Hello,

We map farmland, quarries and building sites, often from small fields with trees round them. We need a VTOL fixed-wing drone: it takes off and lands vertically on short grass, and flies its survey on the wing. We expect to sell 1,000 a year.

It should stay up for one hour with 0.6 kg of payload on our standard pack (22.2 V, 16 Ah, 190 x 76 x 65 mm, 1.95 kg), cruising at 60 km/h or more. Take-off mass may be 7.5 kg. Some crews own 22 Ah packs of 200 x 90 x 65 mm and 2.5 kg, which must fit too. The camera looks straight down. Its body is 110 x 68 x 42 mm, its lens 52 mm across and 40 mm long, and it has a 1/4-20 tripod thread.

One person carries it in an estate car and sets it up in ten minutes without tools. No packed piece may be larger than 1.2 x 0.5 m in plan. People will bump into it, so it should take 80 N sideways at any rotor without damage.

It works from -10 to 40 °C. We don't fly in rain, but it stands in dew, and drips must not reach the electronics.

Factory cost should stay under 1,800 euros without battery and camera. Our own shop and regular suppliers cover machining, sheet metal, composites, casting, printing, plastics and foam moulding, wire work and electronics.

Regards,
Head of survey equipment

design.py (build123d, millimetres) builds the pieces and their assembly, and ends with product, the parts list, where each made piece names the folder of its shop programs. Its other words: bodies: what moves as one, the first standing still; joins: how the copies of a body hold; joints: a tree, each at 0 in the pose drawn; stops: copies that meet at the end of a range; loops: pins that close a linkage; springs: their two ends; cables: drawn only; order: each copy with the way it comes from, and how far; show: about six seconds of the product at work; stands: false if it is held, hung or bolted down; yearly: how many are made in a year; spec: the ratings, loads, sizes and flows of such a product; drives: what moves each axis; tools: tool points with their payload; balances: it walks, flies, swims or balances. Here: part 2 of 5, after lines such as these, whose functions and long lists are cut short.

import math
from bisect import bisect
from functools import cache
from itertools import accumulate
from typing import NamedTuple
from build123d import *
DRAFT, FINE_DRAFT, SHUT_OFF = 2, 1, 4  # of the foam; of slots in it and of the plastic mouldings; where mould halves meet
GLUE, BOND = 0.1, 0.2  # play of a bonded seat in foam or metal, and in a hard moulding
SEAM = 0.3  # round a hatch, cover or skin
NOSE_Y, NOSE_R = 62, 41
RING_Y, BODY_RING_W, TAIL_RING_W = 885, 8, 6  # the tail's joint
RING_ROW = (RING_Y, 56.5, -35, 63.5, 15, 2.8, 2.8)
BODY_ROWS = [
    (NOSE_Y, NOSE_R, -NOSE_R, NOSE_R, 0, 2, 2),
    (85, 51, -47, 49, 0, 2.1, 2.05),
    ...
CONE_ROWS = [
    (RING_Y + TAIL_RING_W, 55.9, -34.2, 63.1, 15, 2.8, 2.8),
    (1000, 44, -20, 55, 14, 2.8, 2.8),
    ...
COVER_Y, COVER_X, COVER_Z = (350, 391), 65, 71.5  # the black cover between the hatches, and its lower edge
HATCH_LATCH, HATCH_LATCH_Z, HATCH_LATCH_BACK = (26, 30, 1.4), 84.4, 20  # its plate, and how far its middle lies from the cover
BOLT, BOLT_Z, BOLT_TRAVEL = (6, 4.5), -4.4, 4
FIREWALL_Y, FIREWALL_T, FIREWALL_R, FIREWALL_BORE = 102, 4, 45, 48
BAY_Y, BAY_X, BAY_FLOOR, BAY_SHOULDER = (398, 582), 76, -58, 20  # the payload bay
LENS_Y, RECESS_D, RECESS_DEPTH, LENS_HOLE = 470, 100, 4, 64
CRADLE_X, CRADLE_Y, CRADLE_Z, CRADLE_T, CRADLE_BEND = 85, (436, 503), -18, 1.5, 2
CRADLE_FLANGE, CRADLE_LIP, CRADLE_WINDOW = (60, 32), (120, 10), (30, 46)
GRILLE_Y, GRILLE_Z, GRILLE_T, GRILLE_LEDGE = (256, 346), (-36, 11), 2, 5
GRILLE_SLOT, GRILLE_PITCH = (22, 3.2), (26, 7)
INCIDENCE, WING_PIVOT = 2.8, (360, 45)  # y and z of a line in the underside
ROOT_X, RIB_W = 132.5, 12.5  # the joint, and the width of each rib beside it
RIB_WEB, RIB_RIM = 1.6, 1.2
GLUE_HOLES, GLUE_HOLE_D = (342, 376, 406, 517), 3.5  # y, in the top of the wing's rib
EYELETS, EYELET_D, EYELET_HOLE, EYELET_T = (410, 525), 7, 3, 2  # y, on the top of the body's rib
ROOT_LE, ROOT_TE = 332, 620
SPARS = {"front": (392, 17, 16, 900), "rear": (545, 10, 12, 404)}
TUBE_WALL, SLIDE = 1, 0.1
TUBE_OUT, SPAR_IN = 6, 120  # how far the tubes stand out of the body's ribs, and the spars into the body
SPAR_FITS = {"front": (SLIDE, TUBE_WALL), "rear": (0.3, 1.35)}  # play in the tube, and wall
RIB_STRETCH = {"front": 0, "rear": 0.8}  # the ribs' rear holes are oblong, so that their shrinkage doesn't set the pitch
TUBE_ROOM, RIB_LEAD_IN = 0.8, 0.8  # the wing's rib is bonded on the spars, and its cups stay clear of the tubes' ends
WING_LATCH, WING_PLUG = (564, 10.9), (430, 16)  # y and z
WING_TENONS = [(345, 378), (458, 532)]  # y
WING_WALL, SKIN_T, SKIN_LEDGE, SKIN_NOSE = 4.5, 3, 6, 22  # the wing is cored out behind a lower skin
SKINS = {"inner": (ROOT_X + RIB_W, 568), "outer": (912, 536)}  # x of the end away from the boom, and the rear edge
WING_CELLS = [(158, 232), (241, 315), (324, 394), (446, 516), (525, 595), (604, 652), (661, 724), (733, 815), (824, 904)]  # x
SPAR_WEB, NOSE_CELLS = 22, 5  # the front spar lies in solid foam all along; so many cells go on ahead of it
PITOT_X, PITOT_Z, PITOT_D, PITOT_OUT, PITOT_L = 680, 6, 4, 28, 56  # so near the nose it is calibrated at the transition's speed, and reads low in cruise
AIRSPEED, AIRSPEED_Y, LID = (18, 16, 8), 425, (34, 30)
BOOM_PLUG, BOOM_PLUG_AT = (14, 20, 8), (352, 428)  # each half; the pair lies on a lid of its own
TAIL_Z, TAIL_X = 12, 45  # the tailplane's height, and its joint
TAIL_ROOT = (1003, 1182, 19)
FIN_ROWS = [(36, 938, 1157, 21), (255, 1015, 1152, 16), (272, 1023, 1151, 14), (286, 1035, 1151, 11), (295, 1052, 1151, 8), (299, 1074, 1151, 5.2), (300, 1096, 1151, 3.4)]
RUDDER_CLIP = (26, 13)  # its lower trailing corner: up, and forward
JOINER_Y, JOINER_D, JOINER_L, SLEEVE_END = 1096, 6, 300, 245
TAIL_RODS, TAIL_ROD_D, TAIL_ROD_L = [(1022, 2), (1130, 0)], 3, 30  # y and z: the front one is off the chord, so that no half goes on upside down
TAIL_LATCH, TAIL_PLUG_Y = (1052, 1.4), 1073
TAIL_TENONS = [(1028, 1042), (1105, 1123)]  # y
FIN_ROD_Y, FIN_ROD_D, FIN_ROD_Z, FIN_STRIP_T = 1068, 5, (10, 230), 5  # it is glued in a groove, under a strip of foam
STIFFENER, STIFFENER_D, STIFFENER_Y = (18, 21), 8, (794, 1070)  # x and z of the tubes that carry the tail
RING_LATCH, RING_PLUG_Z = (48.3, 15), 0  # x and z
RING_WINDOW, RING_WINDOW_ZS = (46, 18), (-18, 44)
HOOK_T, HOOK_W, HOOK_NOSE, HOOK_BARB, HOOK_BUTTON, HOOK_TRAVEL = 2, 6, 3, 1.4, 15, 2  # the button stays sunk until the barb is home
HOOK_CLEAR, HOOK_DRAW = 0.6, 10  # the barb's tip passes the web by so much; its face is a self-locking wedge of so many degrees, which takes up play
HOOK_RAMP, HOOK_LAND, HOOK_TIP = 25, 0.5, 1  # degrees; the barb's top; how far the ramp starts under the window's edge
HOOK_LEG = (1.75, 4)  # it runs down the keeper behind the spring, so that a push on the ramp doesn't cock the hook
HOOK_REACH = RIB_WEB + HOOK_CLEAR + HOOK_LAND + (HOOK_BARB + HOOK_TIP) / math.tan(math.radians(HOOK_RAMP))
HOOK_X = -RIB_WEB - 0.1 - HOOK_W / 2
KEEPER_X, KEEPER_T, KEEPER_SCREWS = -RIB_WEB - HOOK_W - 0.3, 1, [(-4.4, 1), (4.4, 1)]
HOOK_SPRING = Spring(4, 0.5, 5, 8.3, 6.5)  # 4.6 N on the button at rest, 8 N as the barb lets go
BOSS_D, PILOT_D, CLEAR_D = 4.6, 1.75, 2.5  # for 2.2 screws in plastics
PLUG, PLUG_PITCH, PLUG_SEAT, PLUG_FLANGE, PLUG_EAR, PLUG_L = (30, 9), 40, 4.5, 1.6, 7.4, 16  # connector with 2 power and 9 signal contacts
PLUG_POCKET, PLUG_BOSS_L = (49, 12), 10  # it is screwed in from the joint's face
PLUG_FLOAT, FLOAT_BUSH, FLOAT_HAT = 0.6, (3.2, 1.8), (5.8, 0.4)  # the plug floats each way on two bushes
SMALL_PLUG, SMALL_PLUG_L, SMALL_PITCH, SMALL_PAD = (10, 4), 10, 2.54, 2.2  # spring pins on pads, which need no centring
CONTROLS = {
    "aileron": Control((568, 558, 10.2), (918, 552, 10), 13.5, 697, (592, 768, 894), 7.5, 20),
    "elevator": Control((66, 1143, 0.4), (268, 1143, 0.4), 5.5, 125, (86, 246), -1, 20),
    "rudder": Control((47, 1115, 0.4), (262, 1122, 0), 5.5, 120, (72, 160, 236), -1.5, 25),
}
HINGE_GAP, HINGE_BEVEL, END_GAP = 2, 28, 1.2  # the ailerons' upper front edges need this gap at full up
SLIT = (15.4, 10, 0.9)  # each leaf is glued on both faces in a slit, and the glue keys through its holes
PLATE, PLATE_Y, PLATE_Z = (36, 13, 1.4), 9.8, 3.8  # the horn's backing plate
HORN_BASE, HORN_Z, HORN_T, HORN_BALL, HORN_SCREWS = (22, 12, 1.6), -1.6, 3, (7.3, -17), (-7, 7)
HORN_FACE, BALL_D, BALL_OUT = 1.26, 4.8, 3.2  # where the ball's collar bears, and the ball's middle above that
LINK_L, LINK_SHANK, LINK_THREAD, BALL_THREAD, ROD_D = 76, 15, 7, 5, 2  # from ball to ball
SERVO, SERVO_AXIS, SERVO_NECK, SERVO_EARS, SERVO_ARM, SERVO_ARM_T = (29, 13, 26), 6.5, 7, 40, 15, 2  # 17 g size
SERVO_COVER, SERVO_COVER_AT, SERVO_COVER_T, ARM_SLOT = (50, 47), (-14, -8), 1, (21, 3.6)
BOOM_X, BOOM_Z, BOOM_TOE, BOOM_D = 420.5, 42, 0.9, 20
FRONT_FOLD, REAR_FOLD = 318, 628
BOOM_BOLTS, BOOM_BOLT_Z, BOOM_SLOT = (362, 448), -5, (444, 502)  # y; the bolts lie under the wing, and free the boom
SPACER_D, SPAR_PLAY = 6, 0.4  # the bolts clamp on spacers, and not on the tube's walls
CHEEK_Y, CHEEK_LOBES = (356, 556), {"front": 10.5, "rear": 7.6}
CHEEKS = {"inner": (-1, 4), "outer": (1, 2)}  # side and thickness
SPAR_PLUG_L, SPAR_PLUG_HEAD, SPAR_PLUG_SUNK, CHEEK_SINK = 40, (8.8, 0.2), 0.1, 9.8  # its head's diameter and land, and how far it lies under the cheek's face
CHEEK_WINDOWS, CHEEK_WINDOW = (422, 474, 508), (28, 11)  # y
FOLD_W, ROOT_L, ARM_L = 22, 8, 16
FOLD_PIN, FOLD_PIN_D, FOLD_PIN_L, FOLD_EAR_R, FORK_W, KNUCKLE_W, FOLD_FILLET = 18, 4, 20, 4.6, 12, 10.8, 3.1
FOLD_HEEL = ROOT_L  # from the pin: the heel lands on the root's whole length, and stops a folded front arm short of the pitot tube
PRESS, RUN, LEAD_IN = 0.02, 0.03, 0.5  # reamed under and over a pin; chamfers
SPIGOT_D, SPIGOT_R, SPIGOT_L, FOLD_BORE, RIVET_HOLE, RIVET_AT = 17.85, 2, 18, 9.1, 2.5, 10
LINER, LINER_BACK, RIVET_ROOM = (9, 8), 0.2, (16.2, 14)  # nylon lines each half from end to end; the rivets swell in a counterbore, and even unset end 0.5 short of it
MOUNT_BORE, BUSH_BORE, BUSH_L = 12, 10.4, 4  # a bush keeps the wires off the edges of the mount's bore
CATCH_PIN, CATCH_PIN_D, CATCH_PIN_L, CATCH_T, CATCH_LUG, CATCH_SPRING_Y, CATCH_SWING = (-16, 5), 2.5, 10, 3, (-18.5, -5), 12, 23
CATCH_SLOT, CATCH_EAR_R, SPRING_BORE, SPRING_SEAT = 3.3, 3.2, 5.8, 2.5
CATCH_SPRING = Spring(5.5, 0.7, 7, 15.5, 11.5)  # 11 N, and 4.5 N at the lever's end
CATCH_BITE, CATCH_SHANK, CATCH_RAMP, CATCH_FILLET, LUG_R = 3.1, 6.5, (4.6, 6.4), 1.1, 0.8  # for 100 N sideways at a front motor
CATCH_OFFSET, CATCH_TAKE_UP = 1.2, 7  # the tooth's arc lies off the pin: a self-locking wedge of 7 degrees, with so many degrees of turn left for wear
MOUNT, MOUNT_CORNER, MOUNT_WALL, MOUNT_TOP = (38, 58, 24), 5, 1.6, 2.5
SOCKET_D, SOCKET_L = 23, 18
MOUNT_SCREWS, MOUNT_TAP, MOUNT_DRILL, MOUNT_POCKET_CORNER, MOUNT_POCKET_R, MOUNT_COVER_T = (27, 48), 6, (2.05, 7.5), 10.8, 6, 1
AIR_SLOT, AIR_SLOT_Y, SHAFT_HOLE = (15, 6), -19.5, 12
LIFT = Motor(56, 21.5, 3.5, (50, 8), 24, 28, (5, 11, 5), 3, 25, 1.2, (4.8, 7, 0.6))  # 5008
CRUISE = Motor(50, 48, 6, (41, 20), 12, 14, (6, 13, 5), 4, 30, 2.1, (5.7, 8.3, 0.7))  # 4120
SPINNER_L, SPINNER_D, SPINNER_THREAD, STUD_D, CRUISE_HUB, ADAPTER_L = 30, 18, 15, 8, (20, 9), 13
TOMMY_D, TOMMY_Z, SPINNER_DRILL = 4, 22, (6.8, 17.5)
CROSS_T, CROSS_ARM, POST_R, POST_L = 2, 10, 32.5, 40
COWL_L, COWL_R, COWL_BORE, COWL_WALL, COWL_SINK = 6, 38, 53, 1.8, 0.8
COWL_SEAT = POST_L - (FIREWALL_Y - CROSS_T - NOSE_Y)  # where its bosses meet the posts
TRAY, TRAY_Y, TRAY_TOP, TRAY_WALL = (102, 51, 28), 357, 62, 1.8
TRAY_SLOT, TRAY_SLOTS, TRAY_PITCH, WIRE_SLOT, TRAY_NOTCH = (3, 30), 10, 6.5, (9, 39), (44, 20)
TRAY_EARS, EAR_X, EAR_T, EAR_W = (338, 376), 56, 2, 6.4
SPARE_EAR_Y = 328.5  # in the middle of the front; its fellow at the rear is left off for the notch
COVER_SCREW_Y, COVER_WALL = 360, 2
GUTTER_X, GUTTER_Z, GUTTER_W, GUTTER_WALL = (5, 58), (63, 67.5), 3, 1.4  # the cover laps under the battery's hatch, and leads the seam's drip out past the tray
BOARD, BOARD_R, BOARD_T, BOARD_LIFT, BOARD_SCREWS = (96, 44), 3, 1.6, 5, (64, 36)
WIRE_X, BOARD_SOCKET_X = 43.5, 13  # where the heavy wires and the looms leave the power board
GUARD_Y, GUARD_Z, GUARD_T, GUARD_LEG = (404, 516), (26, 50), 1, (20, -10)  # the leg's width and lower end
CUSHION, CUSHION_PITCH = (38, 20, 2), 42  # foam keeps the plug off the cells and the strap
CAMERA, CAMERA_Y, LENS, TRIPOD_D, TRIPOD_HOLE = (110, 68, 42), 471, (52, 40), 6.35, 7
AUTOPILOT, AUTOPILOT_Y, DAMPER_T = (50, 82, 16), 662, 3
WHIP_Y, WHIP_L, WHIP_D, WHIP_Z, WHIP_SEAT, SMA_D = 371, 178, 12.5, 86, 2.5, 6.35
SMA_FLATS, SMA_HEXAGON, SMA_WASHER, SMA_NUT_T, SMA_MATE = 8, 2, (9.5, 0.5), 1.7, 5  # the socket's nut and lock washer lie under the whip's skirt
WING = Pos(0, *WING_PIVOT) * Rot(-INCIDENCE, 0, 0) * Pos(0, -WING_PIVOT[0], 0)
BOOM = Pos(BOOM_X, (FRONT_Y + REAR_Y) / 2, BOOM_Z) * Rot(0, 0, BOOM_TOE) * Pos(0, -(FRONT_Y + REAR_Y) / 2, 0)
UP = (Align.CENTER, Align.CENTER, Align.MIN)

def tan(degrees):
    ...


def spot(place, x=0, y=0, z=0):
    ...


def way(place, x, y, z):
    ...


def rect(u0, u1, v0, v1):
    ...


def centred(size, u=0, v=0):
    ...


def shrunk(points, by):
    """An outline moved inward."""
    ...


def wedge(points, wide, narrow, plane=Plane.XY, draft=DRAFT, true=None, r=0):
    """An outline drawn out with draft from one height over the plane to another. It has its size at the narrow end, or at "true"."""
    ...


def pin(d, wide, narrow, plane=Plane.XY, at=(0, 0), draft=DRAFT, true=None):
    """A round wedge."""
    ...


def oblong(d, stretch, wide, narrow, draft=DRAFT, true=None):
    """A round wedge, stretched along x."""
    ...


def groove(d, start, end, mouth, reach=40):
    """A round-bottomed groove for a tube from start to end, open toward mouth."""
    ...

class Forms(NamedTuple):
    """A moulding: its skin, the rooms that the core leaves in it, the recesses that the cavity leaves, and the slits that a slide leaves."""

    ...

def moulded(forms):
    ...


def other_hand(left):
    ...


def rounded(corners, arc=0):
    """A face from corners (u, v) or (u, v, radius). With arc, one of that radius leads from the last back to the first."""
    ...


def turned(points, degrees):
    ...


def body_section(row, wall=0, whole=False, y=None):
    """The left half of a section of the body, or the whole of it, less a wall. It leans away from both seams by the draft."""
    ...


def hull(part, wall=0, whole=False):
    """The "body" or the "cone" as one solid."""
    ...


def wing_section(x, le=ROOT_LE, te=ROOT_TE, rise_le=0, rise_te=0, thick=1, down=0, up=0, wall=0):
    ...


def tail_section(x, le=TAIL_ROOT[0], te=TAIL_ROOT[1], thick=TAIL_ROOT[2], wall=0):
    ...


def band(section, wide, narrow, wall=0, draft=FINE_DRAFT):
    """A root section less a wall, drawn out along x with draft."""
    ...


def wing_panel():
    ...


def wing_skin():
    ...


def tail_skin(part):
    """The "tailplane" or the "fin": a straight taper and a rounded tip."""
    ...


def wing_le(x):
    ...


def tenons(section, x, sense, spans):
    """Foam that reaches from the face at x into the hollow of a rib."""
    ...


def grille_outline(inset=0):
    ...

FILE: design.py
# ---- Control surfaces and what drives them ----


def hinge_place(which, x, tilted=True):
    """On the hinge line at x: its x runs along the line, its y aft, level or along the top."""
    control = CONTROLS[which]
    start, end = Vector(control.start), Vector(control.end)
    along = (end - start).normalized()
    level = Plane(start + (end - start) * ((x - start.X) / (end.X - start.X)), along, along.cross(Vector(0, 0, 1).cross(along))).location
    return level * Rot(-control.slope * tilted, 0, 0)


def horn_place(which):
    return hinge_place(which, CONTROLS[which].horn)


def servo_place(which):
    """The face of the servo's arm, on its axis: x aft, y toward the top, z along the hinge line."""
    level = hinge_place(which, CONTROLS[which].horn, False)
    ball = spot(level.inverse() * horn_place(which), 0, *HORN_BALL)
    z = CONTROLS[which].servo_z - level.position.Z
    y = ball.Y - math.sqrt(LINK_L**2 - (z - SERVO_ARM - ball.Z) ** 2)
    return level * Plane((HORN_FACE, y, z), (0, 1, 0), (1, 0, 0)).location


def cover_place(which):
    """The middle of the servo cover's inner face, with the axes of the hinge line."""
    return servo_place(which) * Plane((SERVO_COVER_AT[1], -SERVO[1] / 2 - GLUE, SERVO_COVER_AT[0]), (0, 0, 1), (0, 1, 0)).location


def ball_places(which):
    """The collars of the balls on the servo's arm and on the horn."""
    return [servo_place(which) * Pos(0, -SERVO_ARM, 0), horn_place(which) * Pos(HORN_FACE, *HORN_BALL) * Rot(0, 90, 0)]


def link_places(which):
    """The middles of both balls; x points along the pushrod to the other."""
    ends = [spot(place, z=BALL_OUT) for place in ball_places(which)]
    return [Plane(a, b - a, way(servo_place(which), 0, 0, 1)).location for a, b in (ends, ends[::-1])]


def servo_angle(which, deflection):
    """How far the servo turns to deflect its surface."""
    level = hinge_place(which, CONTROLS[which].horn, False).inverse()
    ball = spot(level * horn_place(which) * Rot(deflection, 0, 0), HORN_FACE, *HORN_BALL) - spot(level * servo_place(which))
    corner = math.acos((ball.length**2 + SERVO_ARM**2 - LINK_L**2) / (2 * ball.length * SERVO_ARM))
    return round(math.degrees(math.atan2(ball.Y, -ball.Z) - corner), 1)


def seat(place, outline, z, sense=-1, reach=20):
    """A pocket whose floor is the outline at z in a slanted place; it opens straight down, or straight up."""
    floor = [spot(place, u, v, z) for u, v in outline]
    mouth = [spot(place, u, v, z) + Vector(0, 0, sense * reach) for u, v in shrunk(outline, -reach * tan(DRAFT + 1))]
    return Solid.make_loft([Wire.make_polygon(floor), Wire.make_polygon(mouth)], ruled=True)


def leaf_slits(which, sense):
    """Ahead of the hinge line (-1), or behind it (1)."""
    width, depth, gap = SLIT
    return [Pos(hinge_place(which, x).position) * wedge(rect(-width / 2, width / 2, -gap / 2, gap / 2), 0, -sense * depth, Plane.XZ, 0) for x in CONTROLS[which].hinges]


def control_rooms(which, open_start=False):
    """What a wing, tailplane or fin leaves free for its control surface and servo."""
    control = CONTROLS[which]
    level, length = hinge_place(which, control.start[0], False), math.dist(control.start, control.end)
    face = [(-HINGE_GAP + z * tan(8), z) for z in (-20, 8)]
    with BuildPart() as cut_out:
        add(level * wedge(face + [(90, 8), (90, -20)], -40, length + 10, Plane.YZ, 0))
        add(wedge(rect(control.start[0] - 30 * open_start, control.end[0], control.end[1] - 30, control.end[1] + 80), -30, 30, draft=SHUT_OFF, true=control.end[2]), mode=Mode.INTERSECT)
    cover = cover_place(which)
    pocket = cover * wedge(rect(-SERVO[2] / 2 - 6.5, 16.5, -SERVO_EARS / 2 - 0.5, SERVO_EARS / 2 + 0.5), -12, SERVO[1] + 2 * GLUE, r=1.5)
    return [cut_out.part, pocket, cover * wedge(centred([size + SEAM for size in SERVO_COVER]), -12, 0, r=3)]


@cache
def surface_forms(which):
    control, horn = CONTROLS[which], horn_place(which)
    level, length = hinge_place(which, control.start[0], False), math.dist(control.start, control.end)
    x0, x1, y = control.start[0] + END_GAP, control.end[0] - END_GAP, control.end[1]
    face = [(HINGE_GAP + 20 * tan(HINGE_BEVEL), -20), (HINGE_GAP, 0), (HINGE_GAP - 20 * tan(DRAFT), 20)]
    outline = rect(x0, x1, y - 30, y + 80)
    if which == "rudder":
        (up, forward), edge = RUDDER_CLIP, FIN_ROWS[0][2]
        outline[3:] = [(x0 + up * (y + 80 - edge + forward) / forward, y + 80), (x0, edge - forward)]
    plug = level * wedge(face + [(90, 20), (90, -20)], -10, length + 10, Plane.YZ, 0) & wedge(outline, 40, -30, true=control.end[2])
    whole = wing_panel() if which == "aileron" else tail_skin({"elevator": "tailplane", "rudder": "fin"}[which])
    skin = whole & Solid.make_box(x1 - x0 + 4, 80, 60, Plane((x0 - 2, y - 10, -30)))
    around = Solid.make_box(x1 - x0 + 20, 100, 30, Plane((x0 - 10, y - 20, control.end[2] - 18)))
    screws = [spot(horn, x, PLATE_Y, 1) for x in HORN_SCREWS]
    rooms = [around - plug, seat(horn, centred((HORN_BASE[0] + 1, HORN_BASE[1] + 1), 0, PLATE_Y), HORN_Z)]
    rooms += [pin(BOSS_D + 1.8, at.Z - 10, at.Z + 6, at=(at.X, at.Y), true=at.Z) for at in screws]
    half = (PLATE[0] + SEAM) / 2
    return Forms(skin, rooms, [seat(horn, rect(-half, half, 0, PLATE_Y + (PLATE[1] + SEAM) / 2), PLATE_Z, 1, 5)], leaf_slits(which, 1))


@cache
def make_left_aileron():
    return moulded(surface_forms("aileron"))


def make_right_aileron():
    return other_hand(make_left_aileron())


@cache
def make_left_elevator():
    return moulded(surface_forms("elevator"))


def make_right_elevator():
    return other_hand(make_left_elevator())


def make_rudder():
    return other_hand(moulded(surface_forms("rudder")))


@cache
def tailplane_forms():
    root = TAIL_X + RIB_W
    skin = tail_skin("tailplane").fuse(*tenons(tail_section, root, -1, TAIL_TENONS))
    sleeve = groove(JOINER_D + 2 * TUBE_WALL + GLUE, (root - 1, JOINER_Y, 0), (SLEEVE_END + 1, JOINER_Y, 0), (0, 0, -1), 14)
    lead = wedge(rect(root - 1, CONTROLS["elevator"].horn - 25, TAIL_PLUG_Y - 2, TAIL_PLUG_Y + 2), -14, 2)
    return Forms(skin, [*control_rooms("elevator"), sleeve, lead], slits=leaf_slits("elevator", -1))


@cache
def make_left_tailplane():
    return moulded(tailplane_forms())


def make_right_tailplane():
    return other_hand(make_left_tailplane())


@cache
def fin_forms():
    lead_y = spot(servo_place("rudder"), -SERVO[0] / 2).Y
    lead = wedge(rect(FIN_ROWS[0][0] - 1, CONTROLS["rudder"].horn - 25, lead_y - 1.5, lead_y + 1.5), -14, -1)
    rod = groove(FIN_ROD_D + GLUE, (FIN_ROWS[0][0] - 1, FIN_ROD_Y, 0), (FIN_ROD_Z[1] + 0.5, FIN_ROD_Y, 0), (0, 0, -1), 14)
    return Forms(tail_skin("fin"), [*control_rooms("rudder", True), lead, rod], slits=leaf_slits("rudder", -1))


def make_fin():
    return other_hand(moulded(fin_forms()))


def make_fin_strip():  # it closes the rod's groove; foam moulded over the rod could not shrink freely
    with BuildPart() as strip:
        with BuildSketch():
            RectangleRounded(FIN_ROD_Z[1] - FIN_ROWS[0][0], FIN_ROD_D + 2 * GLUE, 1)
        extrude(amount=FIN_STRIP_T / 2, both=True)
    return strip.part


# ---- Wing ----


def cheek_x(which, share=1):
    """From the boom's axis to a cheek's outer face, or to that share of its thickness."""
    side, thick = CHEEKS[which]
    return side * (BOOM_D / 2 + share * thick)


def skin_outline(which, under=0):
    """A lower skin runs up to the boom's cheek, or so far past it."""
    end, rear = SKINS[which]
    at_boom = lambda y: spot(BOOM, cheek_x(which) - CHEEKS[which][0] * under, y).X
    nose = wing_le(BOOM_X) + SKIN_NOSE
    return [(end, wing_le(end) + SKIN_NOSE), (at_boom(nose), nose), (at_boom(rear), rear), (end, rear)]


def servo_island():
    """The block of foam round the aileron's servo, which shows through the lower skin."""
    at = cover_place("aileron").position
    return centred((SERVO_COVER[0] + 8, SERVO_COVER[1] + 8), at.X, at.Y)


def spar_on_boom(which, x=0):
    """The y and z at which a spar passes, at x beside the boom's axis."""
    start, end = (spot(BOOM.inverse() * WING, along, *SPARS[which][:2]) for along in (0, BOOM_X))
    at = start + (end - start) * ((x - start.X) / (end.X - start.X))
    return at.Y, at.Z


@cache
def wing_forms():
    root, boom, (spar_y, *_) = ROOT_X + RIB_W, WING.inverse() * BOOM, SPARS["front"]
    inboard, outboard = cheek_x("inner") - GLUE, cheek_x("outer") + GLUE
    skin = wing_skin().fuse(*tenons(wing_section, root, -1, WING_TENONS))
    with BuildPart() as cells:
        for x0, x1 in WING_CELLS:
            rear = SKINS["inner" if x0 < BOOM_X else "outer"][1] - SKIN_LEDGE
            add(wedge(rect(x0, x1, spar_y + SPAR_WEB / 2, rear), 1, 40, true=SKIN_T, r=4))
        for x0, x1 in WING_CELLS[:NOSE_CELLS]:
            add(wedge(rect(x0, x1, wing_le(x1) + SKIN_NOSE + SKIN_LEDGE, spar_y - SPAR_WEB / 2), 1, 40, true=SKIN_T, r=4))
        add(wedge(rect(BOOM_X - 35, BOOM_X + 35, WING_PLUG[0] - 15, BOOM_SLOT[1] + 3), -1, 40, true=SKIN_T))  # cable way over the boom
        add(Pos(0, 0, -WING_WALL) * wing_panel(), mode=Mode.INTERSECT)
        add(wedge(shrunk(servo_island(), -SKIN_LEDGE), 45, 0, true=SKIN_T), mode=Mode.SUBTRACT)
    inner = [(x - (x == root), y) for x, y in skin_outline("inner", 5)]  # it runs out at the root
    rebates = [wedge(inner, -2, SKIN_T), wedge(skin_outline("outer", 5), -2, SKIN_T, r=4) - wedge(servo_island(), 5, -3, true=0, r=4)]
    servo, fork_y = spot(servo_place("aileron"), -SERVO[0] / 2), wing_le(PITOT_X) - PITOT_OUT + PITOT_L
    rooms = [
        *rebates,
        cells.part,
        *control_rooms("aileron"),
        *(groove(spar_d(which) + GLUE, (root - 1, y, z), (end + 1, y, z), (0, 0, -1), z + 1) for which, (y, z, _, end) in SPARS.items()),
        wedge(rect(root - 1, WING_CELLS[2][0] + 5, WING_PLUG[0] - 18, WING_PLUG[0] + 18), 1, 23),  # cable ways through the ribs
        wedge(rect(WING_CELLS[3][0] + 5, servo.X - 25, servo.Y - 3, servo.Y + 3), -1, 14),
        wedge(rect(WING_CELLS[3][0] + 5, WING_CELLS[6][0] + 5, 420, 430), 1, 14),
        groove(PITOT_D + GLUE, (PITOT_X, wing_le(PITOT_X) - 3, PITOT_Z), (PITOT_X, fork_y + 1, PITOT_Z), (0, 0, -1), 8),
        wedge(rect(PITOT_X - 5, PITOT_X + 5, fork_y - 0.5, spar_y + SPAR_WEB), 1, PITOT_Z + 3),  # its hoses pass under the spar
        # the boom's channel, which opens through the top near the trailing edge
        boom * wedge(rect(inboard, outboard, FRONT_FOLD, REAR_FOLD), -20, BOOM_D / 2 + GLUE, draft=4),
        boom * wedge(rect(inboard, outboard, CHEEK_Y[1] - 3, REAR_FOLD - 2), 0, 20, draft=SHUT_OFF + INCIDENCE, true=BOOM_D / 2 + GLUE),
        *(groove(2 * r + 1.4, *((spot(boom, x, spar_on_boom(which)[0]).X, *SPARS[which][:2]) for x in (inboard - 0.3, outboard + 0.3)), (0, 0, -1), SPARS[which][1] + 1) for which, r in CHEEK_LOBES.items()),
    ]
    return Forms(skin, rooms, slits=leaf_slits("aileron", -1))


@cache
def make_left_wing():
    return moulded(wing_forms())


def make_right_wing():
    return other_hand(make_left_wing())


def make_lower_skin(which):  # the right wing's is the same piece turned over
    with BuildPart() as skin:
        with BuildSketch() as sheet:
            Polygon(*shrunk(skin_outline(which), SEAM), align=None)
            fillet(sheet.vertices(), 4)
            if which == "outer":
                (x0, y0), _, (x1, y1), _ = shrunk(servo_island(), -SEAM)
                with Locations(((x0 + x1) / 2, (y0 + y1) / 2)):
                    RectangleRounded(x1 - x0, y1 - y0, 4, mode=Mode.SUBTRACT)
            with Locations((PITOT_X, AIRSPEED_Y) if which == "outer" else BOOM_PLUG_AT):
                RectangleRounded(*(size + GLUE for size in LID), 4, mode=Mode.SUBTRACT)
        extrude(amount=SKIN_T / 2, both=True)
    return skin.part


def make_lid():  # the airspeed sensor or the boom's plug comes out with it
    with BuildPart() as lid:
        with BuildSketch():
            RectangleRounded(*LID, 4)
        extrude(amount=-SKIN_T)
    return lid.part


# ---- Ribs and rings at the joints ----


def latch_place(which):
    """On the joint's face in the rib's own frame: x reaches across the joint, z runs out along the button."""
    if which == "tail":
        return Plane((RING_LATCH[0], RING_Y, RING_LATCH[1]), (0, 1, 0), (1, 0, 0)).location
    return Pos(ROOT_X, *WING_LATCH) if which == "wing" else Pos(TAIL_X, *TAIL_LATCH)


def joint_face(which, sense, at):
    """On the joint's face at a connector or a tube; z points into the inner rib (-1) or the outer one (1)."""
    if which == "tail":
        return Plane((at[0], RING_Y, at[1]), (1, 0, 0), (0, sense, 0)).location
    return Plane((ROOT_X if which == "wing" else TAIL_X, *at), (0, 1, 0), (sense, 0, 0)).location


def plug_place(which, sense):
    return joint_face(which, sense, {"wing": WING_PLUG, "tailplane": (TAIL_PLUG_Y, 0), "tail": (0, RING_PLUG_Z)}[which])


class Collar(NamedTuple):
    """The seat of a tube or a pin in a rib."""

    at: tuple
    first: float  # the bore in the web
    bore: float  # and behind it
    length: float
    stretch: float = 0
    cup: float = 0  # the bore of a recess in the joint's face, for the end of a centre tube


def rib_forms(which, sense, skin, hollow, collars, windows=()):
    """A cup whose web lies at the joint. The inner rib of each pair houses the latch."""
    latch, plug = latch_place(which), plug_place(which, sense)
    bosses, holes, recesses, root = [], list(windows), [], RIB_WEB - 0.2
    for at, first, bore, length, stretch, cup in collars:
        face, depth = joint_face(which, sense, at), TUBE_OUT + 0.5
        bosses.append(face * oblong(bore + 2 * RIB_RIM + 0.2, stretch, root, length, FINE_DRAFT))
        holes.append(face * oblong(first, stretch, length + 1, -1, 0.5, true=depth if cup else 0))
        if bore > first:
            holes.append(face * pin(bore, length + 1, RIB_WEB, draft=0.5))
        if cup:
            bosses.append(face * oblong(cup + 2 * RIB_RIM, stretch, root, depth + RIB_RIM, FINE_DRAFT))
            recesses.append(face * oblong(cup, stretch, -1, depth, 0.5).fuse(oblong(cup, stretch, -1, RIB_LEAD_IN, 45)))
    if which == "tailplane":
        bosses.append(plug * wedge(centred([size + 2 * RIB_RIM + 0.4 for size in SMALL_PLUG]), root, SMALL_PLUG_L - 2, draft=FINE_DRAFT, r=1.5))
        holes.append(plug * wedge(centred([size + BOND for size in SMALL_PLUG]), RIB_W, -1, draft=0.6, true=0))
    else:
        ends, floor = [(x, 0) for x in (-PLUG_PITCH / 2, PLUG_PITCH / 2)], PLUG_SEAT + RIB_RIM
        posts = [plug * pin(BOSS_D, root, PLUG_BOSS_L, at=at, draft=FINE_DRAFT) for at in ends]
        bosses += [plug * wedge(centred([size + 2 * RIB_RIM + 0.2 for size in PLUG_POCKET]), root, floor, draft=FINE_DRAFT, r=3.5), *posts]
        holes += [plug * pin(PILOT_D, PLUG_BOSS_L + 1, PLUG_SEAT - 0.5, at=at, draft=0) for at in ends]
        holes.append(plug * wedge(centred([size + SEAM + 2 * PLUG_FLOAT for size in PLUG]), floor + 1, PLUG_SEAT - 0.5, draft=FINE_DRAFT, r=2))
        recesses.append(plug * wedge(centred(PLUG_POCKET), -1, PLUG_SEAT, draft=FINE_DRAFT, r=2.2))
        if which == "tail":  # the posts are longer than the rings are wide
            skin = skin.fuse(*posts)
    across = lambda outline, wide, narrow: latch * wedge(outline, wide, narrow, Plane.YZ, 0.6)
    way_y, foot = HOOK_T / 2 + 0.15, -HOOK_NOSE - HOOK_SPRING.fitted
    if sense < 0:
        bosses.append(across(rect(-HOOK_SPRING.d / 2 - 1.4, HOOK_SPRING.d / 2 + 1.4, foot - 1.6, HOOK_BUTTON), -root, KEEPER_X))
        bosses += [latch * pin(BOSS_D, -root, KEEPER_X, Plane.YZ, at, FINE_DRAFT) for at in KEEPER_SCREWS]
        holes += [latch * pin(PILOT_D, KEEPER_X - 1, -RIB_WEB - 0.2, Plane.YZ, at, 0) for at in KEEPER_SCREWS]
        holes.append(across(rect(-way_y, way_y, -HOOK_NOSE, HOOK_BUTTON + 1), -RIB_W - 1, -RIB_WEB))  # the hook's way
        holes.append(across(rect(-HOOK_SPRING.d / 2 - 0.2, HOOK_SPRING.d / 2 + 0.2, foot, 0.5 - HOOK_NOSE), KEEPER_X - 1, -RIB_WEB))  # the spring's pocket
        holes.append(latch * wedge(rect(-way_y + 0.02, way_y - 0.02, -HOOK_NOSE - HOOK_TRAVEL, 0), -RIB_WEB - 1, 1, Plane.YZ, 0))
    else:
        holes.append(latch * wedge(rect(-way_y - 0.25, way_y + 0.25, -HOOK_NOSE - HOOK_TRAVEL - 0.3, 0.1), -1, RIB_WEB + 1, Plane.YZ, 0))
    with BuildPart() as inside:
        add(hollow)
        add(bosses, mode=Mode.SUBTRACT)
    return Forms(skin, [inside.part, *holes], recesses)

@cache
def foil_rib_forms(which, sense):
    section, joint, end = {"wing": (wing_section, ROOT_X, ROOT_TE - 4.5), "tailplane": (tail_section, TAIL_X, TAIL_ROOT[1] - 7)}[which]
    mouth, floor = joint + sense * (RIB_W + 1), joint + sense * RIB_WEB
    hollow = band(section, mouth, floor, RIB_RIM - tan(FINE_DRAFT)) & wedge(rect(end - 300, end, -20, 50), mouth + sense, floor - sense, Plane.YZ, FINE_DRAFT)
    length = RIB_W - 0.5
    if which == "wing" and sense < 0:  # the tubes are bonded in the inner rib, and the spars in the outer one
        collars = [Collar((y, z), *[d + BOND] * 2, length, RIB_STRETCH[spar]) for spar, (y, z, d, _) in SPARS.items()]
    elif which == "wing":
        collars = [Collar((y, z), *[spar_d(spar) + BOND] * 2, length, RIB_STRETCH[spar], d + TUBE_ROOM) for spar, (y, z, d, _) in SPARS.items()]
    elif sense < 0:
        collars = [Collar((JOINER_Y, 0), *[JOINER_D - SLIDE + BOND] * 2, length), *(Collar(at, *[TAIL_ROD_D + SEAM] * 2, 6) for at in TAIL_RODS)]
    else:
        collars = [Collar((JOINER_Y, 0), JOINER_D + 0.2, JOINER_D + 2 * TUBE_WALL + BOND, length), *(Collar(at, *[TAIL_ROD_D + BOND] * 2, length) for at in TAIL_RODS)]
    skin, edge, eyes = band(section, joint + sense * RIB_W, joint), joint + sense * RIB_W, []
    if which == "wing" and sense < 0:
        for y, z in ((at.origin.Y, at.origin.Z) for at in on_wing_top(EYELETS)):
            skin = skin.fuse(wedge(rect(y - EYELET_D / 2, y + EYELET_D / 2, z - EYELET_D, z + EYELET_D - 0.5), edge, edge + EYELET_T, Plane.YZ, FINE_DRAFT, r=EYELET_D / 2 - 0.1))
            eyes.append(pin(EYELET_HOLE, edge - 1, edge + EYELET_T + 1, Plane.YZ, (y, z + EYELET_D / 2 - 0.5), FINE_DRAFT))
    return rib_forms(which, sense, skin, hollow, collars, eyes)


@cache
def make_left_body_rib():
    return moulded(foil_rib_forms("wing", -1))


def make_right_body_rib():
    return other_hand(make_left_body_rib())


def on_wing_top(ys):
    """On the top of a rib at the wing's root; z points out of it."""
    top = wing_section(ROOT_X + RIB_W / 2).edges().sort_by(SortBy.LENGTH)[-1]
    shares = [min(range(370), key=lambda k: abs((top @ (k / 400)).Y - y)) / 400 for y in ys]
    return [Plane(top @ share, z_dir=(top % share).cross(Vector(1, 0, 0))) for share in shares]


@cache
def make_left_wing_rib():
    with BuildPart() as rib:
        add(moulded(foil_rib_forms("wing", 1)), clean=False)
        add([pin(GLUE_HOLE_D, 1, -2 * RIB_RIM, plane, draft=0) for plane in on_wing_top(GLUE_HOLES)], mode=Mode.SUBTRACT, clean=False)
    return rib.part


def make_right_wing_rib():
    return other_hand(make_left_wing_rib())


@cache
def make_left_stub_rib():
    return moulded(foil_rib_forms("tailplane", -1))


def make_right_stub_rib():
    return other_hand(make_left_stub_rib())


@cache
def make_left_tailplane_rib():
    return moulded(foil_rib_forms("tailplane", 1))


def make_right_tailplane_rib():
    return other_hand(make_left_tailplane_rib())


@cache
def ring_forms(sense):
    loft_of = lambda *sections: Solid.make_loft(sections, ruled=True)
    edge, width = (BODY_ROWS[-1], BODY_RING_W) if sense < 0 else (CONE_ROWS[0], TAIL_RING_W)
    skin = loft_of(body_section(edge, whole=True), body_section(RING_ROW, whole=True))
    floor = body_section(RING_ROW if sense < 0 else edge, RIB_RIM + 0.15, True, RING_Y + sense * RIB_WEB)
    hollow = loft_of(body_section(edge, RIB_RIM, True, edge[0] + sense), floor)
    web, bore = (STIFFENER_D + 0.2, STIFFENER_D + 2 * TUBE_WALL + BOND) if sense < 0 else [STIFFENER_D - SLIDE + BOND] * 2
    collars = [Collar((x, STIFFENER[1]), web, bore, width - 0.5) for x in (-STIFFENER[0], STIFFENER[0])]
    windows = [joint_face("tail", sense, (0, z)) * wedge(centred(RING_WINDOW), RIB_WEB + 1, -1, draft=0, r=6) for z in RING_WINDOW_ZS]
    return rib_forms("tail", sense, skin, hollow, collars, windows)


def make_body_ring():
    return moulded(ring_forms(-1))


def make_tail_ring():
    return moulded(ring_forms(1))


def make_hook():
    back, front, catch, (wide, long) = HOOK_X - HOOK_W / 2, HOOK_X + HOOK_W / 2, RIB_WEB + HOOK_CLEAR, HOOK_LEG
    leg = [(back, -HOOK_NOSE - long, 0.4), (back + wide, -HOOK_NOSE - long, 0.6), (back + wide, -HOOK_NOSE)]
    nose = [(HOOK_REACH, -HOOK_NOSE, 0.6), (HOOK_REACH, -HOOK_TIP, 0.6), (catch + HOOK_LAND, HOOK_BARB), (catch, HOOK_BARB), (catch - HOOK_BARB * tan(HOOK_DRAW), 0), (front, 0)]
    with BuildPart() as hook:
        with BuildSketch(Plane.XZ):
            add(rounded([*leg, *nose, (front, HOOK_BUTTON, 2), (back, HOOK_BUTTON, 2)]))
        extrude(amount=HOOK_T / 2, both=True)
    return hook.part


def make_keeper():
    (y, z), leg, foot = KEEPER_SCREWS[1], HOOK_SPRING.d / 2 + 1.2, 0.5 - HOOK_NOSE - HOOK_SPRING.fitted
    half = [(leg, foot, 1), (leg, z - 3), (y + 2.8, z - 3, 1.5), (y + 2.8, z + 3, 1.5)]
    with BuildPart() as keeper:
        with BuildSketch(Plane.YZ.offset(KEEPER_X)):
            add(rounded(half + [(-u, *rest) for u, *rest in half[::-1]]))
            with Locations(*KEEPER_SCREWS):
                Circle(CLEAR_D / 2, mode=Mode.SUBTRACT)
        extrude(amount=-KEEPER_T)
    return keeper.part


def make_spring(size):
    with BuildPart() as spring:
        Cylinder(size.d / 2, size.fitted, align=UP)
        Hole(size.d / 2 - size.wire)
    return spring.part


# ---- Tray, covers and horns ----


def tray_shell():
    with BuildPart() as shell:
        with BuildSketch(Plane.XY.offset(TRAY_TOP)):
            with Locations((0, TRAY_Y)):
                RectangleRounded(*TRAY[:2], 4)
        extrude(amount=-TRAY[2], taper=DRAFT)
    return shell.part


def tray_ears():
    return [(x, y) for x in (-EAR_X, EAR_X) for y in TRAY_EARS]


def board_screws():
    return centred(BOARD_SCREWS, 0, TRAY_Y)


def make_tray():
    floor = TRAY_TOP - TRAY[2] + TRAY_WALL
    with BuildPart() as tray:
        add(tray_shell())
        with BuildSketch(Plane.XY.offset(TRAY_TOP)):
            with Locations(*((0, y) for y in TRAY_EARS)):
                SlotCenterToCenter(2 * EAR_X, EAR_W)
            SlotCenterPoint((0, SPARE_EAR_Y + EAR_W), (0, SPARE_EAR_Y), EAR_W)
            with Locations(*tray_ears(), (0, SPARE_EAR_Y)):
                Circle(CLEAR_D / 2, mode=Mode.SUBTRACT)
        extrude(amount=-EAR_T)
        with BuildSketch(Plane.XY.offset(TRAY_TOP)):
            with Locations((0, TRAY_Y)):
                RectangleRounded(TRAY[0] - 2 * TRAY_WALL, TRAY[1] - 2 * TRAY_WALL, 4 - TRAY_WALL)
        extrude(amount=floor - TRAY_TOP, taper=DRAFT, mode=Mode.SUBTRACT)
        with BuildSketch(Plane.XY.offset(floor)):
            with Locations((0, TRAY_Y)):
                with GridLocations(TRAY_PITCH, 0, TRAY_SLOTS, 1):
                    SlotOverall(*TRAY_SLOT[::-1], rotation=90)
                with GridLocations(2 * WIRE_X, 0, 2, 1):
                    RectangleRounded(*WIRE_SLOT, 1.5)
        extrude(amount=-TRAY_WALL, mode=Mode.SUBTRACT)
        add([pin(BOSS_D, floor, floor + BOARD_LIFT, at=at) for at in board_screws()])
        with Locations(*((x, y, floor + BOARD_LIFT) for x, y in board_screws())):
            Hole(PILOT_D / 2, BOARD_LIFT + 0.7)
        rear = TRAY_Y + TRAY[1] / 2
        add(wedge(centred((TRAY_NOTCH[0], 8), 0, rear), TRAY_TOP + 1, TRAY_TOP - TRAY_NOTCH[1]), mode=Mode.SUBTRACT)  # for the signal leads
    return tray.part


@cache
def tray_cover_forms():
    outline, foot = rect(SEAM - COVER_X, COVER_X - SEAM, *COVER_Y), TRAY_TOP - EAR_T
    wells, whip = [(x, COVER_SCREW_Y) for x in (-EAR_X, EAR_X)], (0, WHIP_Y)
    posts = [pin(BOSS_D + 2.2, COVER_Z + 8, foot, at=at, draft=FINE_DRAFT) for at in wells]
    front, (inner, outer), (bottom, lip) = COVER_Y[0], GUTTER_X, GUTTER_Z
    with BuildPart() as skin:
        add(wedge(outline, COVER_Z, WHIP_Z + 5, draft=DRAFT, true=COVER_Z, r=2))
        add(wedge(rect(-outer, outer, front - GUTTER_W - GUTTER_WALL, front + COVER_WALL + 0.5), COVER_Z + 1, bottom, true=lip))
        add(hull("body", whole=True), mode=Mode.INTERSECT)
        add([pin(WHIP_D + 2, WHIP_Z - 3, WHIP_Z, at=whip), *(post & wedge(outline, COVER_Z + 1, foot - 1, draft=0) for post in posts)])
    with BuildPart() as inside:
        add(wedge(shrunk(outline, COVER_WALL), bottom - 1, WHIP_Z + 5, draft=DRAFT, true=COVER_Z, r=1))
        add(hull("body", COVER_WALL, True), mode=Mode.INTERSECT)
        add([*posts, pin(WHIP_D, WHIP_Z, WHIP_Z - WHIP_SEAT - SMA_HEXAGON, at=whip)], mode=Mode.SUBTRACT)
    notches = [wedge(centred((BOLT[0] + 1, 8), 0, y), bottom - 1, HATCH_LATCH_Z + BOLT_Z + 0.2) for y in (front + 4.1, COVER_Y[1])]  # for the hatches' bolts
    over_lip = wedge(rect(-outer - 2, outer + 2, front - 2 * GUTTER_W, front), WHIP_Z + 5, lip, true=COVER_Z)
    gutters = [wedge(rect(*sorted((side * inner, side * (outer + 1))), front - GUTTER_W, front), lip + 1, bottom + GUTTER_WALL, true=COVER_Z) for side in (-1, 1)]
    holes = [pin(SMA_D + 0.25, COVER_Z, WHIP_Z + 1, at=whip, draft=FINE_DRAFT), *(pin(CLEAR_D, foot - 1, foot + 3, at=at, draft=0) for at in wells)]
    corners = [(at.position.X, WHIP_Y + at.position.Y) for at in PolarLocations((SMA_FLATS + BOND) / math.sqrt(3), 6)]
    hexagon = wedge(corners, WHIP_Z - WHIP_SEAT - SMA_HEXAGON - 1, WHIP_Z - WHIP_SEAT, draft=FINE_DRAFT)  # it keeps the aerial's socket from turning
    return Forms(skin.part, [inside.part, *notches, *holes, hexagon], [over_lip, *gutters, *(pin(BOSS_D, WHIP_Z + 5, foot + COVER_WALL, at=at, draft=FINE_DRAFT) for at in wells)])


def make_tray_cover():
    return moulded(tray_cover_forms())


def grille_middle():
    return sum(GRILLE_Y) / 2, sum(GRILLE_Z) / 2


def make_grille():
    y, z = grille_middle()
    with BuildPart() as grille:
        with BuildSketch(Plane.YZ.offset(BAY_X - 8)):
            add(rounded([(*corner, 4) for corner in grille_outline()]))
            with Locations((y, z)), GridLocations(*GRILLE_PITCH, 3, 6):
                SlotOverall(*GRILLE_SLOT, mode=Mode.SUBTRACT)
        extrude(amount=30)
        add(hull("body"), mode=Mode.INTERSECT)
        add(Pos(-GRILLE_T, 0, 0) * hull("body"), mode=Mode.SUBTRACT)
    return grille.part


def make_cowl_ring():
    floor = COWL_L - COWL_WALL
    with BuildPart() as ring:
        with BuildSketch(Plane.XZ):
            add(rounded([(NOSE_R, 0), (COWL_R, COWL_L, 3), (COWL_BORE / 2, COWL_L), (COWL_BORE / 2, floor), (COWL_R - 1.1, floor, 1.2), (NOSE_R - 2, 0)]))
        revolve(axis=Axis.Z)
        posts = [place.position for place in PolarLocations(POST_R, 4)]
        add([pin(8.4, floor + 0.1, COWL_SEAT, at=(at.X, at.Y)) for at in posts])
        with Locations(*((at.X, at.Y, COWL_L) for at in posts)):
            CounterBoreHole(1.65, 3.05, COWL_SINK, COWL_L)
    return ring.part


def horn_blank():
    under, (y, z) = HORN_Z - HORN_BASE[2], HORN_BALL
    with BuildPart() as horn:
        with BuildSketch(Plane.YZ):
            add(rounded([(y - 3.4, under), (y - 2.9, z - 3, 2.4), (y + 2.1, z - 3, 2.4), (y + 8.2, under)]))
        extrude(amount=HORN_T, both=True)
        add(wedge(centred((HORN_T, 40), 0, y), under + 1, z - 4, draft=FINE_DRAFT, true=under), mode=Mode.INTERSECT)
        with BuildSketch(Plane.XY.offset(HORN_Z)):
            with Locations((0, PLATE_Y)):
                RectangleRounded(*HORN_BASE[:2], 2)
            with Locations(*((x, PLATE_Y) for x in HORN_SCREWS)):
                Circle(CLEAR_D / 2, mode=Mode.SUBTRACT)
        extrude(amount=-HORN_BASE[2])
    return horn.part


def make_horn():
    with BuildPart() as horn:
        add(horn_blank())
        with Locations(Pos(0, *HORN_BALL) * Rot(0, 90, 0)):
            Hole(ROD_D / 2)  # M2 for the ball
    return horn.part


def make_backing_plate():
    with BuildPart() as plate:
        with BuildSketch(Plane.XY.offset(PLATE_Z)):
            with Locations((0, PLATE_Y)):
                RectangleRounded(*PLATE[:2], 2)
        extrude(amount=PLATE[2])
        add([pin(BOSS_D, PLATE_Z, HORN_Z, at=(x, PLATE_Y), draft=FINE_DRAFT) for x in HORN_SCREWS])  # they keep the screws from crushing the foam
        with Locations(*((x, PLATE_Y, HORN_Z) for x in HORN_SCREWS)):
            Cylinder(PILOT_D / 2, PLATE_Z - HORN_Z + 0.3, align=UP, mode=Mode.SUBTRACT)
    return plate.part


def make_servo_cover():
    with BuildPart() as cover:
        with BuildSketch():
            RectangleRounded(*SERVO_COVER, 3)
            with Locations((-SERVO_COVER_AT[0] - 1, -SERVO_COVER_AT[1])):
                SlotOverall(*ARM_SLOT, rotation=90, mode=Mode.SUBTRACT)
        extrude(amount=SERVO_COVER_T / 2, both=True)
    return cover.part


def make_cable_guard():
    (y0, y1), (z0, z1), (leg, foot) = GUARD_Y, GUARD_Z, GUARD_LEG
    with BuildPart() as guard:
        with BuildSketch(Plane.YZ):
            add(rounded([(y0, foot, 2), (y0 + leg, foot, 2), (y0 + leg, z0, 2), (y1, z0, 2), (y1, z1, 2), (y0, z1, 2)]))
            with Locations(((y0 + y1) / 2, (z0 + z1) / 2)), GridLocations((y1 - y0 - 4) / 5, 0, 5, 1):
                RectangleRounded(16, 12, 1.5, mode=Mode.SUBTRACT)
            with Locations((y0 + leg / 2, (foot + z0) / 2 + 2)), GridLocations(0, (z0 - foot) / 3, 1, 3):
                RectangleRounded(leg - 8, 8, 1.5, mode=Mode.SUBTRACT)
        extrude(amount=GUARD_T / 2, both=True)
    return guard.part


def make_cushion():
    with BuildPart() as cushion:
        with BuildSketch():
            RectangleRounded(*CUSHION[:2], 4)
        extrude(amount=-CUSHION[2])
    return cushion.part


def make_damper():
    with BuildPart() as damper:
        with BuildSketch():
            RectangleRounded(AUTOPILOT[0] - 4, AUTOPILOT[1] - 4, 4)
            RectangleRounded(AUTOPILOT[0] - 28, AUTOPILOT[1] - 28, 4, mode=Mode.SUBTRACT)
        extrude(amount=DAMPER_T)
    return damper.part


# ---- Booms ----


def spar_d(which):
    return SPARS[which][2] - 2 * TUBE_WALL - SPAR_FITS[which][0]


def rear_spar_bore():
    return spar_d("rear") - 2 * SPAR_FITS["rear"][1]


def cheek_blank(which):  # each spar passes where the toed boom meets it
    (y0, y1), half = CHEEK_Y, BOOM_D / 2
    with BuildPart() as cheek:
        with BuildSketch(Plane.YZ):
            add(rounded([(*corner, 3) for corner in rect(y0, y1, -half, half)]))
            for spar in SPARS if which == "inner" else ["front"]:
                (y, z), r = spar_on_boom(spar, cheek_x(which, 0.5)), CHEEK_LOBES[spar]
                with Locations((y, z)):
                    Circle(r)
                    if z > half:
                        Rectangle(2 * r, z, align=(Align.CENTER, Align.MAX))
                    if spar == "front":
                        Circle((spar_d(spar) + SPAR_PLAY) / 2, mode=Mode.SUBTRACT)
            with Locations(*((y, BOOM_BOLT_Z) for y in BOOM_BOLTS)):
                Circle(1.65, mode=Mode.SUBTRACT)
            with Locations(*((y, 0) for y in CHEEK_WINDOWS)):
                SlotOverall(*CHEEK_WINDOW, mode=Mode.SUBTRACT)
        extrude(amount=CHEEKS[which][1] / 2, both=True)
    return cheek.part


def plug_seats():
    """The mouths of the plug's hole in the inner cheek; z points out of them."""
    at = spar_on_boom("rear", cheek_x("inner", 0.5))
    return [Plane((side * CHEEKS["inner"][1] / 2, *at), z_dir=(side, 0, 0)) for side in (-1, 1)]


def make_cheek(which):
    with BuildPart() as cheek:
        add(cheek_blank(which))
        if which == "inner":  # countersunk on both faces: it serves either wing, and the plug can rock as the spar bends
            with Locations(*plug_seats()):
                CounterSinkHole(rear_spar_bore() / 2, CHEEK_SINK / 2, CHEEKS[which][1], 90)
    return cheek.part


def spar_plug_profile():
    """Radius and height, from the head's face down to the tip."""
    (head, land), r = SPAR_PLUG_HEAD, (rear_spar_bore() - BOND) / 2
    return [(head / 2, 0), (head / 2, -land), (r, r - head / 2 - land), (r, LEAD_IN - SPAR_PLUG_L), (r - LEAD_IN, -SPAR_PLUG_L)]


def make_spar_plug():
    with BuildPart() as plug:
        with BuildSketch(Plane.XZ):
            Polygon((0, 0), *spar_plug_profile(), (0, -SPAR_PLUG_L), align=None)
        revolve(axis=Axis.Z)
    return plug.part


def on_tooth(x):
    """The point at x on the arc that the root's lug and the catch's tooth share."""
    (pin_x, pin_y), radius = CATCH_PIN, CATCH_PIN[1] - CATCH_LUG[1]
    return x, pin_y - math.sqrt(radius**2 - (x - pin_x - CATCH_OFFSET) ** 2)


def root_outline():
    """The lug for the catch on one side, the ears on the other."""
    (lug_x, lug_y), half = CATCH_LUG, FOLD_W / 2
    with BuildSketch(mode=Mode.PRIVATE) as outline:
        add(rounded([(lug_x, -ROOT_L), (FOLD_PIN + FOLD_EAR_R, -ROOT_L, ROOT_L - 2), (FOLD_PIN + FOLD_EAR_R, 0), (lug_x, 0, 1)]))
        with Locations((FOLD_PIN, 0)):
            Circle(FOLD_EAR_R)
        fillet(outline.vertices().sort_by_distance((FOLD_PIN - FOLD_EAR_R, 0, 0))[0], FOLD_FILLET)
        throat = [on_tooth(lug_x - 1), (lug_x - 1, -2 * ROOT_L), (-half, -2 * ROOT_L), (-half, lug_y, FOLD_FILLET), on_tooth(CATCH_PIN[0] + CATCH_OFFSET)]
        add(rounded(throat, CATCH_PIN[1] - lug_y), mode=Mode.SUBTRACT)
        fillet(outline.vertices().sort_by_distance((*on_tooth(lug_x), 0))[0], LUG_R)
    return outline.sketch_local


def make_fold_root():
    with BuildPart() as root:
        extrude(root_outline(), amount=FOLD_W / 2, both=True)
        with Locations((FOLD_W / 2, 0, 0)):
            Box(FOLD_PIN, 3 * ROOT_L, FORK_W, align=(Align.MIN, Align.CENTER, Align.CENTER), mode=Mode.SUBTRACT)
        with BuildSketch(Plane.XZ.offset(ROOT_L)):
            RectangleRounded(SPIGOT_D, SPIGOT_D, SPIGOT_R)
        extrude(amount=SPIGOT_L)
        chamfer(root.edges().group_by(Axis.Y)[0], LEAD_IN)
        with Locations(Plane.XZ.offset(ROOT_L + SPIGOT_L)):
            CounterBoreHole(FOLD_BORE / 2, RIVET_ROOM[0] / 2, RIVET_ROOM[1])
        with Locations((FOLD_PIN, 0, 0)):
            Hole((FOLD_PIN_D - PRESS) / 2)
        with Locations((0, -ROOT_L - RIVET_AT, 0)):
            Hole(RIVET_HOLE / 2)
    return root.part


def knuckle_outline():
    """The ears for the catch on one side, the knuckle on the other; its heel meets the root when the arm is folded."""
    half, heel, tip = FOLD_W / 2, FOLD_W / 2 - FOLD_PIN, FOLD_PIN + FOLD_HEEL
    ear_x, ear_y = CATCH_PIN[0] - CATCH_EAR_R, CATCH_PIN[1] + CATCH_EAR_R
    knuckle = [(FOLD_PIN - FOLD_EAR_R, 0, FOLD_FILLET), (FOLD_PIN, heel), (tip, heel, 1), (tip, 0, FOLD_EAR_R), (half, ARM_L)]
    return rounded([(ear_x, 0, 2), *knuckle, (-half, ARM_L), (-half, ear_y, FOLD_FILLET), (ear_x, ear_y, CATCH_EAR_R)])


def make_fold_knuckle():
    half = FOLD_W / 2
    with BuildPart() as knuckle:
        extrude(knuckle_outline(), amount=KNUCKLE_W / 2, both=True)
        Box(FOLD_W, ARM_L, FOLD_W, align=(Align.CENTER, Align.MIN, Align.CENTER))
        with BuildSketch(Plane.XZ.offset(-ARM_L)):
            Circle(SPIGOT_D / 2)
        extrude(amount=-SPIGOT_L)
        chamfer(knuckle.edges().group_by(Axis.Y)[-1], LEAD_IN)
        with Locations((-half, 0, 0)):
            Box(FOLD_W, 2 * ARM_L, CATCH_SLOT, align=(Align.MAX, Align.CENTER, Align.CENTER), mode=Mode.SUBTRACT)
        with Locations(Plane((0, ARM_L + SPIGOT_L, 0), z_dir=(0, 1, 0))):
            CounterBoreHole(FOLD_BORE / 2, RIVET_ROOM[0] / 2, RIVET_ROOM[1])
        with Locations(Plane((-half - 2, CATCH_SPRING_Y, 0), z_dir=(-1, 0, 0))):
            Hole(SPRING_BORE / 2, SPRING_SEAT + 2)
        for at, d in (((FOLD_PIN, 0), FOLD_PIN_D + RUN), (CATCH_PIN, CATCH_PIN_D - PRESS), ((0, ARM_L + RIVET_AT), RIVET_HOLE)):
            with Locations(at):
                Hole(d / 2)
    return knuckle.part


def catch_outline():
    """About its pin, as locked. The spring drives its tooth on behind the root's lug until the joint is tight."""
    own = lambda x: tuple(Vector(on_tooth(x)) - Vector(CATCH_PIN))[:2]
    radius, wall = CATCH_PIN[1] - CATCH_LUG[1], -FOLD_W / 2 - CATCH_PIN[0]
    (tip_x, tip_y), (throat_x, throat_y) = own(CATCH_LUG[0] + CATCH_BITE), own(CATCH_LUG[0] - radius * tan(CATCH_TAKE_UP) - 0.4)
    seat, spring_y, back = wall + SPRING_SEAT - CATCH_SPRING.fitted, CATCH_SPRING_Y - CATCH_PIN[1], throat_x - CATCH_SHANK
    heel = turned([(wall, -1.2), (wall, -2.4)], -CATCH_TAKE_UP)  # with the arm folded it lies on the knuckle, and keeps the spring in and loaded
    nub = turned([(wall, spring_y + 5), (wall, spring_y + 3.2)], CATCH_SWING)  # it stops the finger's push
    tang = [(seat + u, spring_y + v, r) for u, v, r in ((0, 0.6, CATCH_FILLET), (2.2, 0.6, 0.4), (2.2, -0.6, 0.4), (0, -0.6, CATCH_FILLET))]
    ramp_x, ramp_y = tip_x - CATCH_RAMP[0], tip_y - 0.8 - CATCH_RAMP[1]
    hook = [(tip_x, tip_y), (tip_x, tip_y - 0.8), (ramp_x, ramp_y, 1), (back, ramp_y + 2.5, 3), (back, 0)]
    lever = [(seat - 5, spring_y + 11, 1.5), (seat - 1, spring_y + 11, 1), *nub, (seat, spring_y + 3.9, CATCH_FILLET), *tang, (seat, spring_y - 3.9, CATCH_FILLET)]
    return rounded([*hook, *lever, (2.4, 2.6, 2), *heel, (throat_x, -4.2, CATCH_FILLET), (throat_x, throat_y, CATCH_FILLET)], -radius)


def make_catch():
    with BuildPart() as catch:
        extrude(catch_outline(), amount=CATCH_T / 2, both=True)
        Hole((CATCH_PIN_D + RUN) / 2)
    return catch.part


def octagon(width, length, corner, *r):
    x, y = width / 2, length / 2
    return rounded([(sx * u, sy * v, *r) for sx, sy in ((1, 1), (-1, 1), (-1, -1), (1, -1)) for u, v in [(x, y - corner), (x - corner, y)][:: sx * sy]])


def mount_outline():
    return octagon(*MOUNT[:2], MOUNT_CORNER)


def mount_pocket():
    return octagon(MOUNT[0] - 2 * MOUNT_WALL, MOUNT[1] - 2 * MOUNT_WALL, MOUNT_POCKET_CORNER, MOUNT_POCKET_R)


def motor_screws(motor, start=0):
    return [(place.position.X, place.position.Y) for place in PolarLocations(motor.circle / 2, 4, start)]


def make_motor_mount():
    end, axis = MOUNT[1] / 2, -MOUNT[2] / 2
    with BuildPart() as mount:
        extrude(mount_outline(), amount=-MOUNT[2])
        extrude(Pos(0, 0, -MOUNT_TOP) * mount_pocket(), amount=-MOUNT[2], mode=Mode.SUBTRACT)
        with BuildSketch(Plane((0, end, axis), z_dir=(0, 1, 0))):
            Circle(SOCKET_D / 2)
        extrude(amount=SOCKET_L)
        with Locations(Plane((0, end + SOCKET_L, axis), z_dir=(0, 1, 0))):
            CounterBoreHole(MOUNT_BORE / 2, (BOOM_D + GLUE) / 2, SOCKET_L, SOCKET_L + MOUNT_WALL + 1)
        chamfer(mount.edges().group_by(Axis.Y)[-1].sort_by(SortBy.RADIUS)[0], LEAD_IN)
        with BuildSketch():
            Circle(SHAFT_HOLE / 2)
            with Locations(*motor_screws(LIFT, 45)):
                Circle(LIFT.screw / 2 + 0.15)
            with Locations((0, AIR_SLOT_Y)):
                SlotOverall(*AIR_SLOT)
            with Locations((0, end + RIVET_AT)):
                Circle(RIVET_HOLE / 2)
        extrude(amount=-MOUNT[2], mode=Mode.SUBTRACT)
        with Locations(*((x, y, -MOUNT[2]) for x, y in centred(MOUNT_SCREWS))):
            Cylinder(1.25, MOUNT_TAP, align=UP, mode=Mode.SUBTRACT)  # M2.5
            Cylinder(MOUNT_DRILL[0] / 2, MOUNT_DRILL[1], align=UP, mode=Mode.SUBTRACT)
    return mount.part


def make_mount_cover():  # it carries the controller and sheds its heat
    with BuildPart() as cover:
        with BuildSketch():
            add(mount_outline())
            with Locations(*centred(MOUNT_SCREWS)):
                Circle(1.4, mode=Mode.SUBTRACT)
            with GridLocations(MOUNT_SCREWS[0], 15, 2, 2):
                SlotOverall(12, 3, rotation=90, mode=Mode.SUBTRACT)
        extrude(amount=-MOUNT_COVER_T)
    return cover.part


def make_pushrod():
    with BuildPart() as rod:
        with BuildSketch(Plane.YZ.offset(LINK_SHANK - LINK_THREAD)):
            Circle(ROD_D / 2)
        extrude(amount=LINK_L - 2 * (LINK_SHANK - LINK_THREAD))  # M2 at both ends
    return rod.part


# ---- Nose and equipment ----


def spinner_profile():
    """Radius and height from the face that clamps the propeller: the rim, a point on the flank, the tip."""
    return (SPINNER_D / 2, 5), (SPINNER_D * 0.38, 18), (1.2, SPINNER_L)


def make_spinner_nut():
    rim, flank, tip = spinner_profile()
    with BuildPart() as nut:
        with BuildSketch(Plane.XZ):
            with BuildLine():
                Polyline(tip, (0, SPINNER_L), (0, 0), (rim[0], 0), rim)
                ThreePointArc(rim, flank, tip)
            make_face()
        revolve(axis=Axis.Z)
        Cylinder(STUD_D / 2, SPINNER_THREAD, align=UP, mode=Mode.SUBTRACT)  # M8
        Cylinder(SPINNER_DRILL[0] / 2, SPINNER_DRILL[1], align=UP, mode=Mode.SUBTRACT)
        with Locations(Pos(0, 0, TOMMY_Z) * Rot(0, 90, 0)):
            Hole(TOMMY_D / 2)
    return nut.part


def make_cross_mount():
    with BuildPart() as cross:
        with BuildSketch() as plate:
            for turn in (0, 90):
                SlotCenterToCenter(2 * POST_R - 2, CROSS_ARM, rotation=turn)
            fillet(plate.vertices().sort_by_distance((0, 0, 0))[:4], CROSS_ARM)
            Circle(CRUISE.bearing[0] - 1, mode=Mode.SUBTRACT)
            with Locations(*motor_screws(CRUISE)):
                Circle(CRUISE.screw / 2 + 0.15, mode=Mode.SUBTRACT)
            with PolarLocations(POST_R, 4):
                Circle(1.65, mode=Mode.SUBTRACT)
        extrude(amount=-CROSS_T)
    return cross.part


def make_firewall():
    with BuildPart() as firewall:
        with BuildSketch(Plane.XY.offset(-CROSS_T)):
            Circle(FIREWALL_R)
            Circle(FIREWALL_BORE / 2, mode=Mode.SUBTRACT)
            with PolarLocations(POST_R, 4):
                Circle(1.65, mode=Mode.SUBTRACT)
            with PolarLocations(POST_R - 1, 4, 45):
                Circle(4, mode=Mode.SUBTRACT)  # cooling air
        extrude(amount=-FIREWALL_T)
    return firewall.part


def cradle_base():
    """The flat part of the camera's cradle, between the bends of its lip and its flange."""
    with BuildSketch(mode=Mode.PRIVATE) as base:
        add(rounded([(*corner, 3) for corner in rect(-CRADLE_X, CRADLE_X, *CRADLE_Y)]))
        with Locations((0, LENS_Y)):
            Circle(LENS[0] / 2 + 1, mode=Mode.SUBTRACT)
        with Locations((0, sum(CRADLE_Y) / 2)), GridLocations(CRADLE_X + CRADLE_WINDOW[0] - 5, 0, 2, 1):
            RectangleRounded(*CRADLE_WINDOW, 6, mode=Mode.SUBTRACT)
    return base.sketch_local
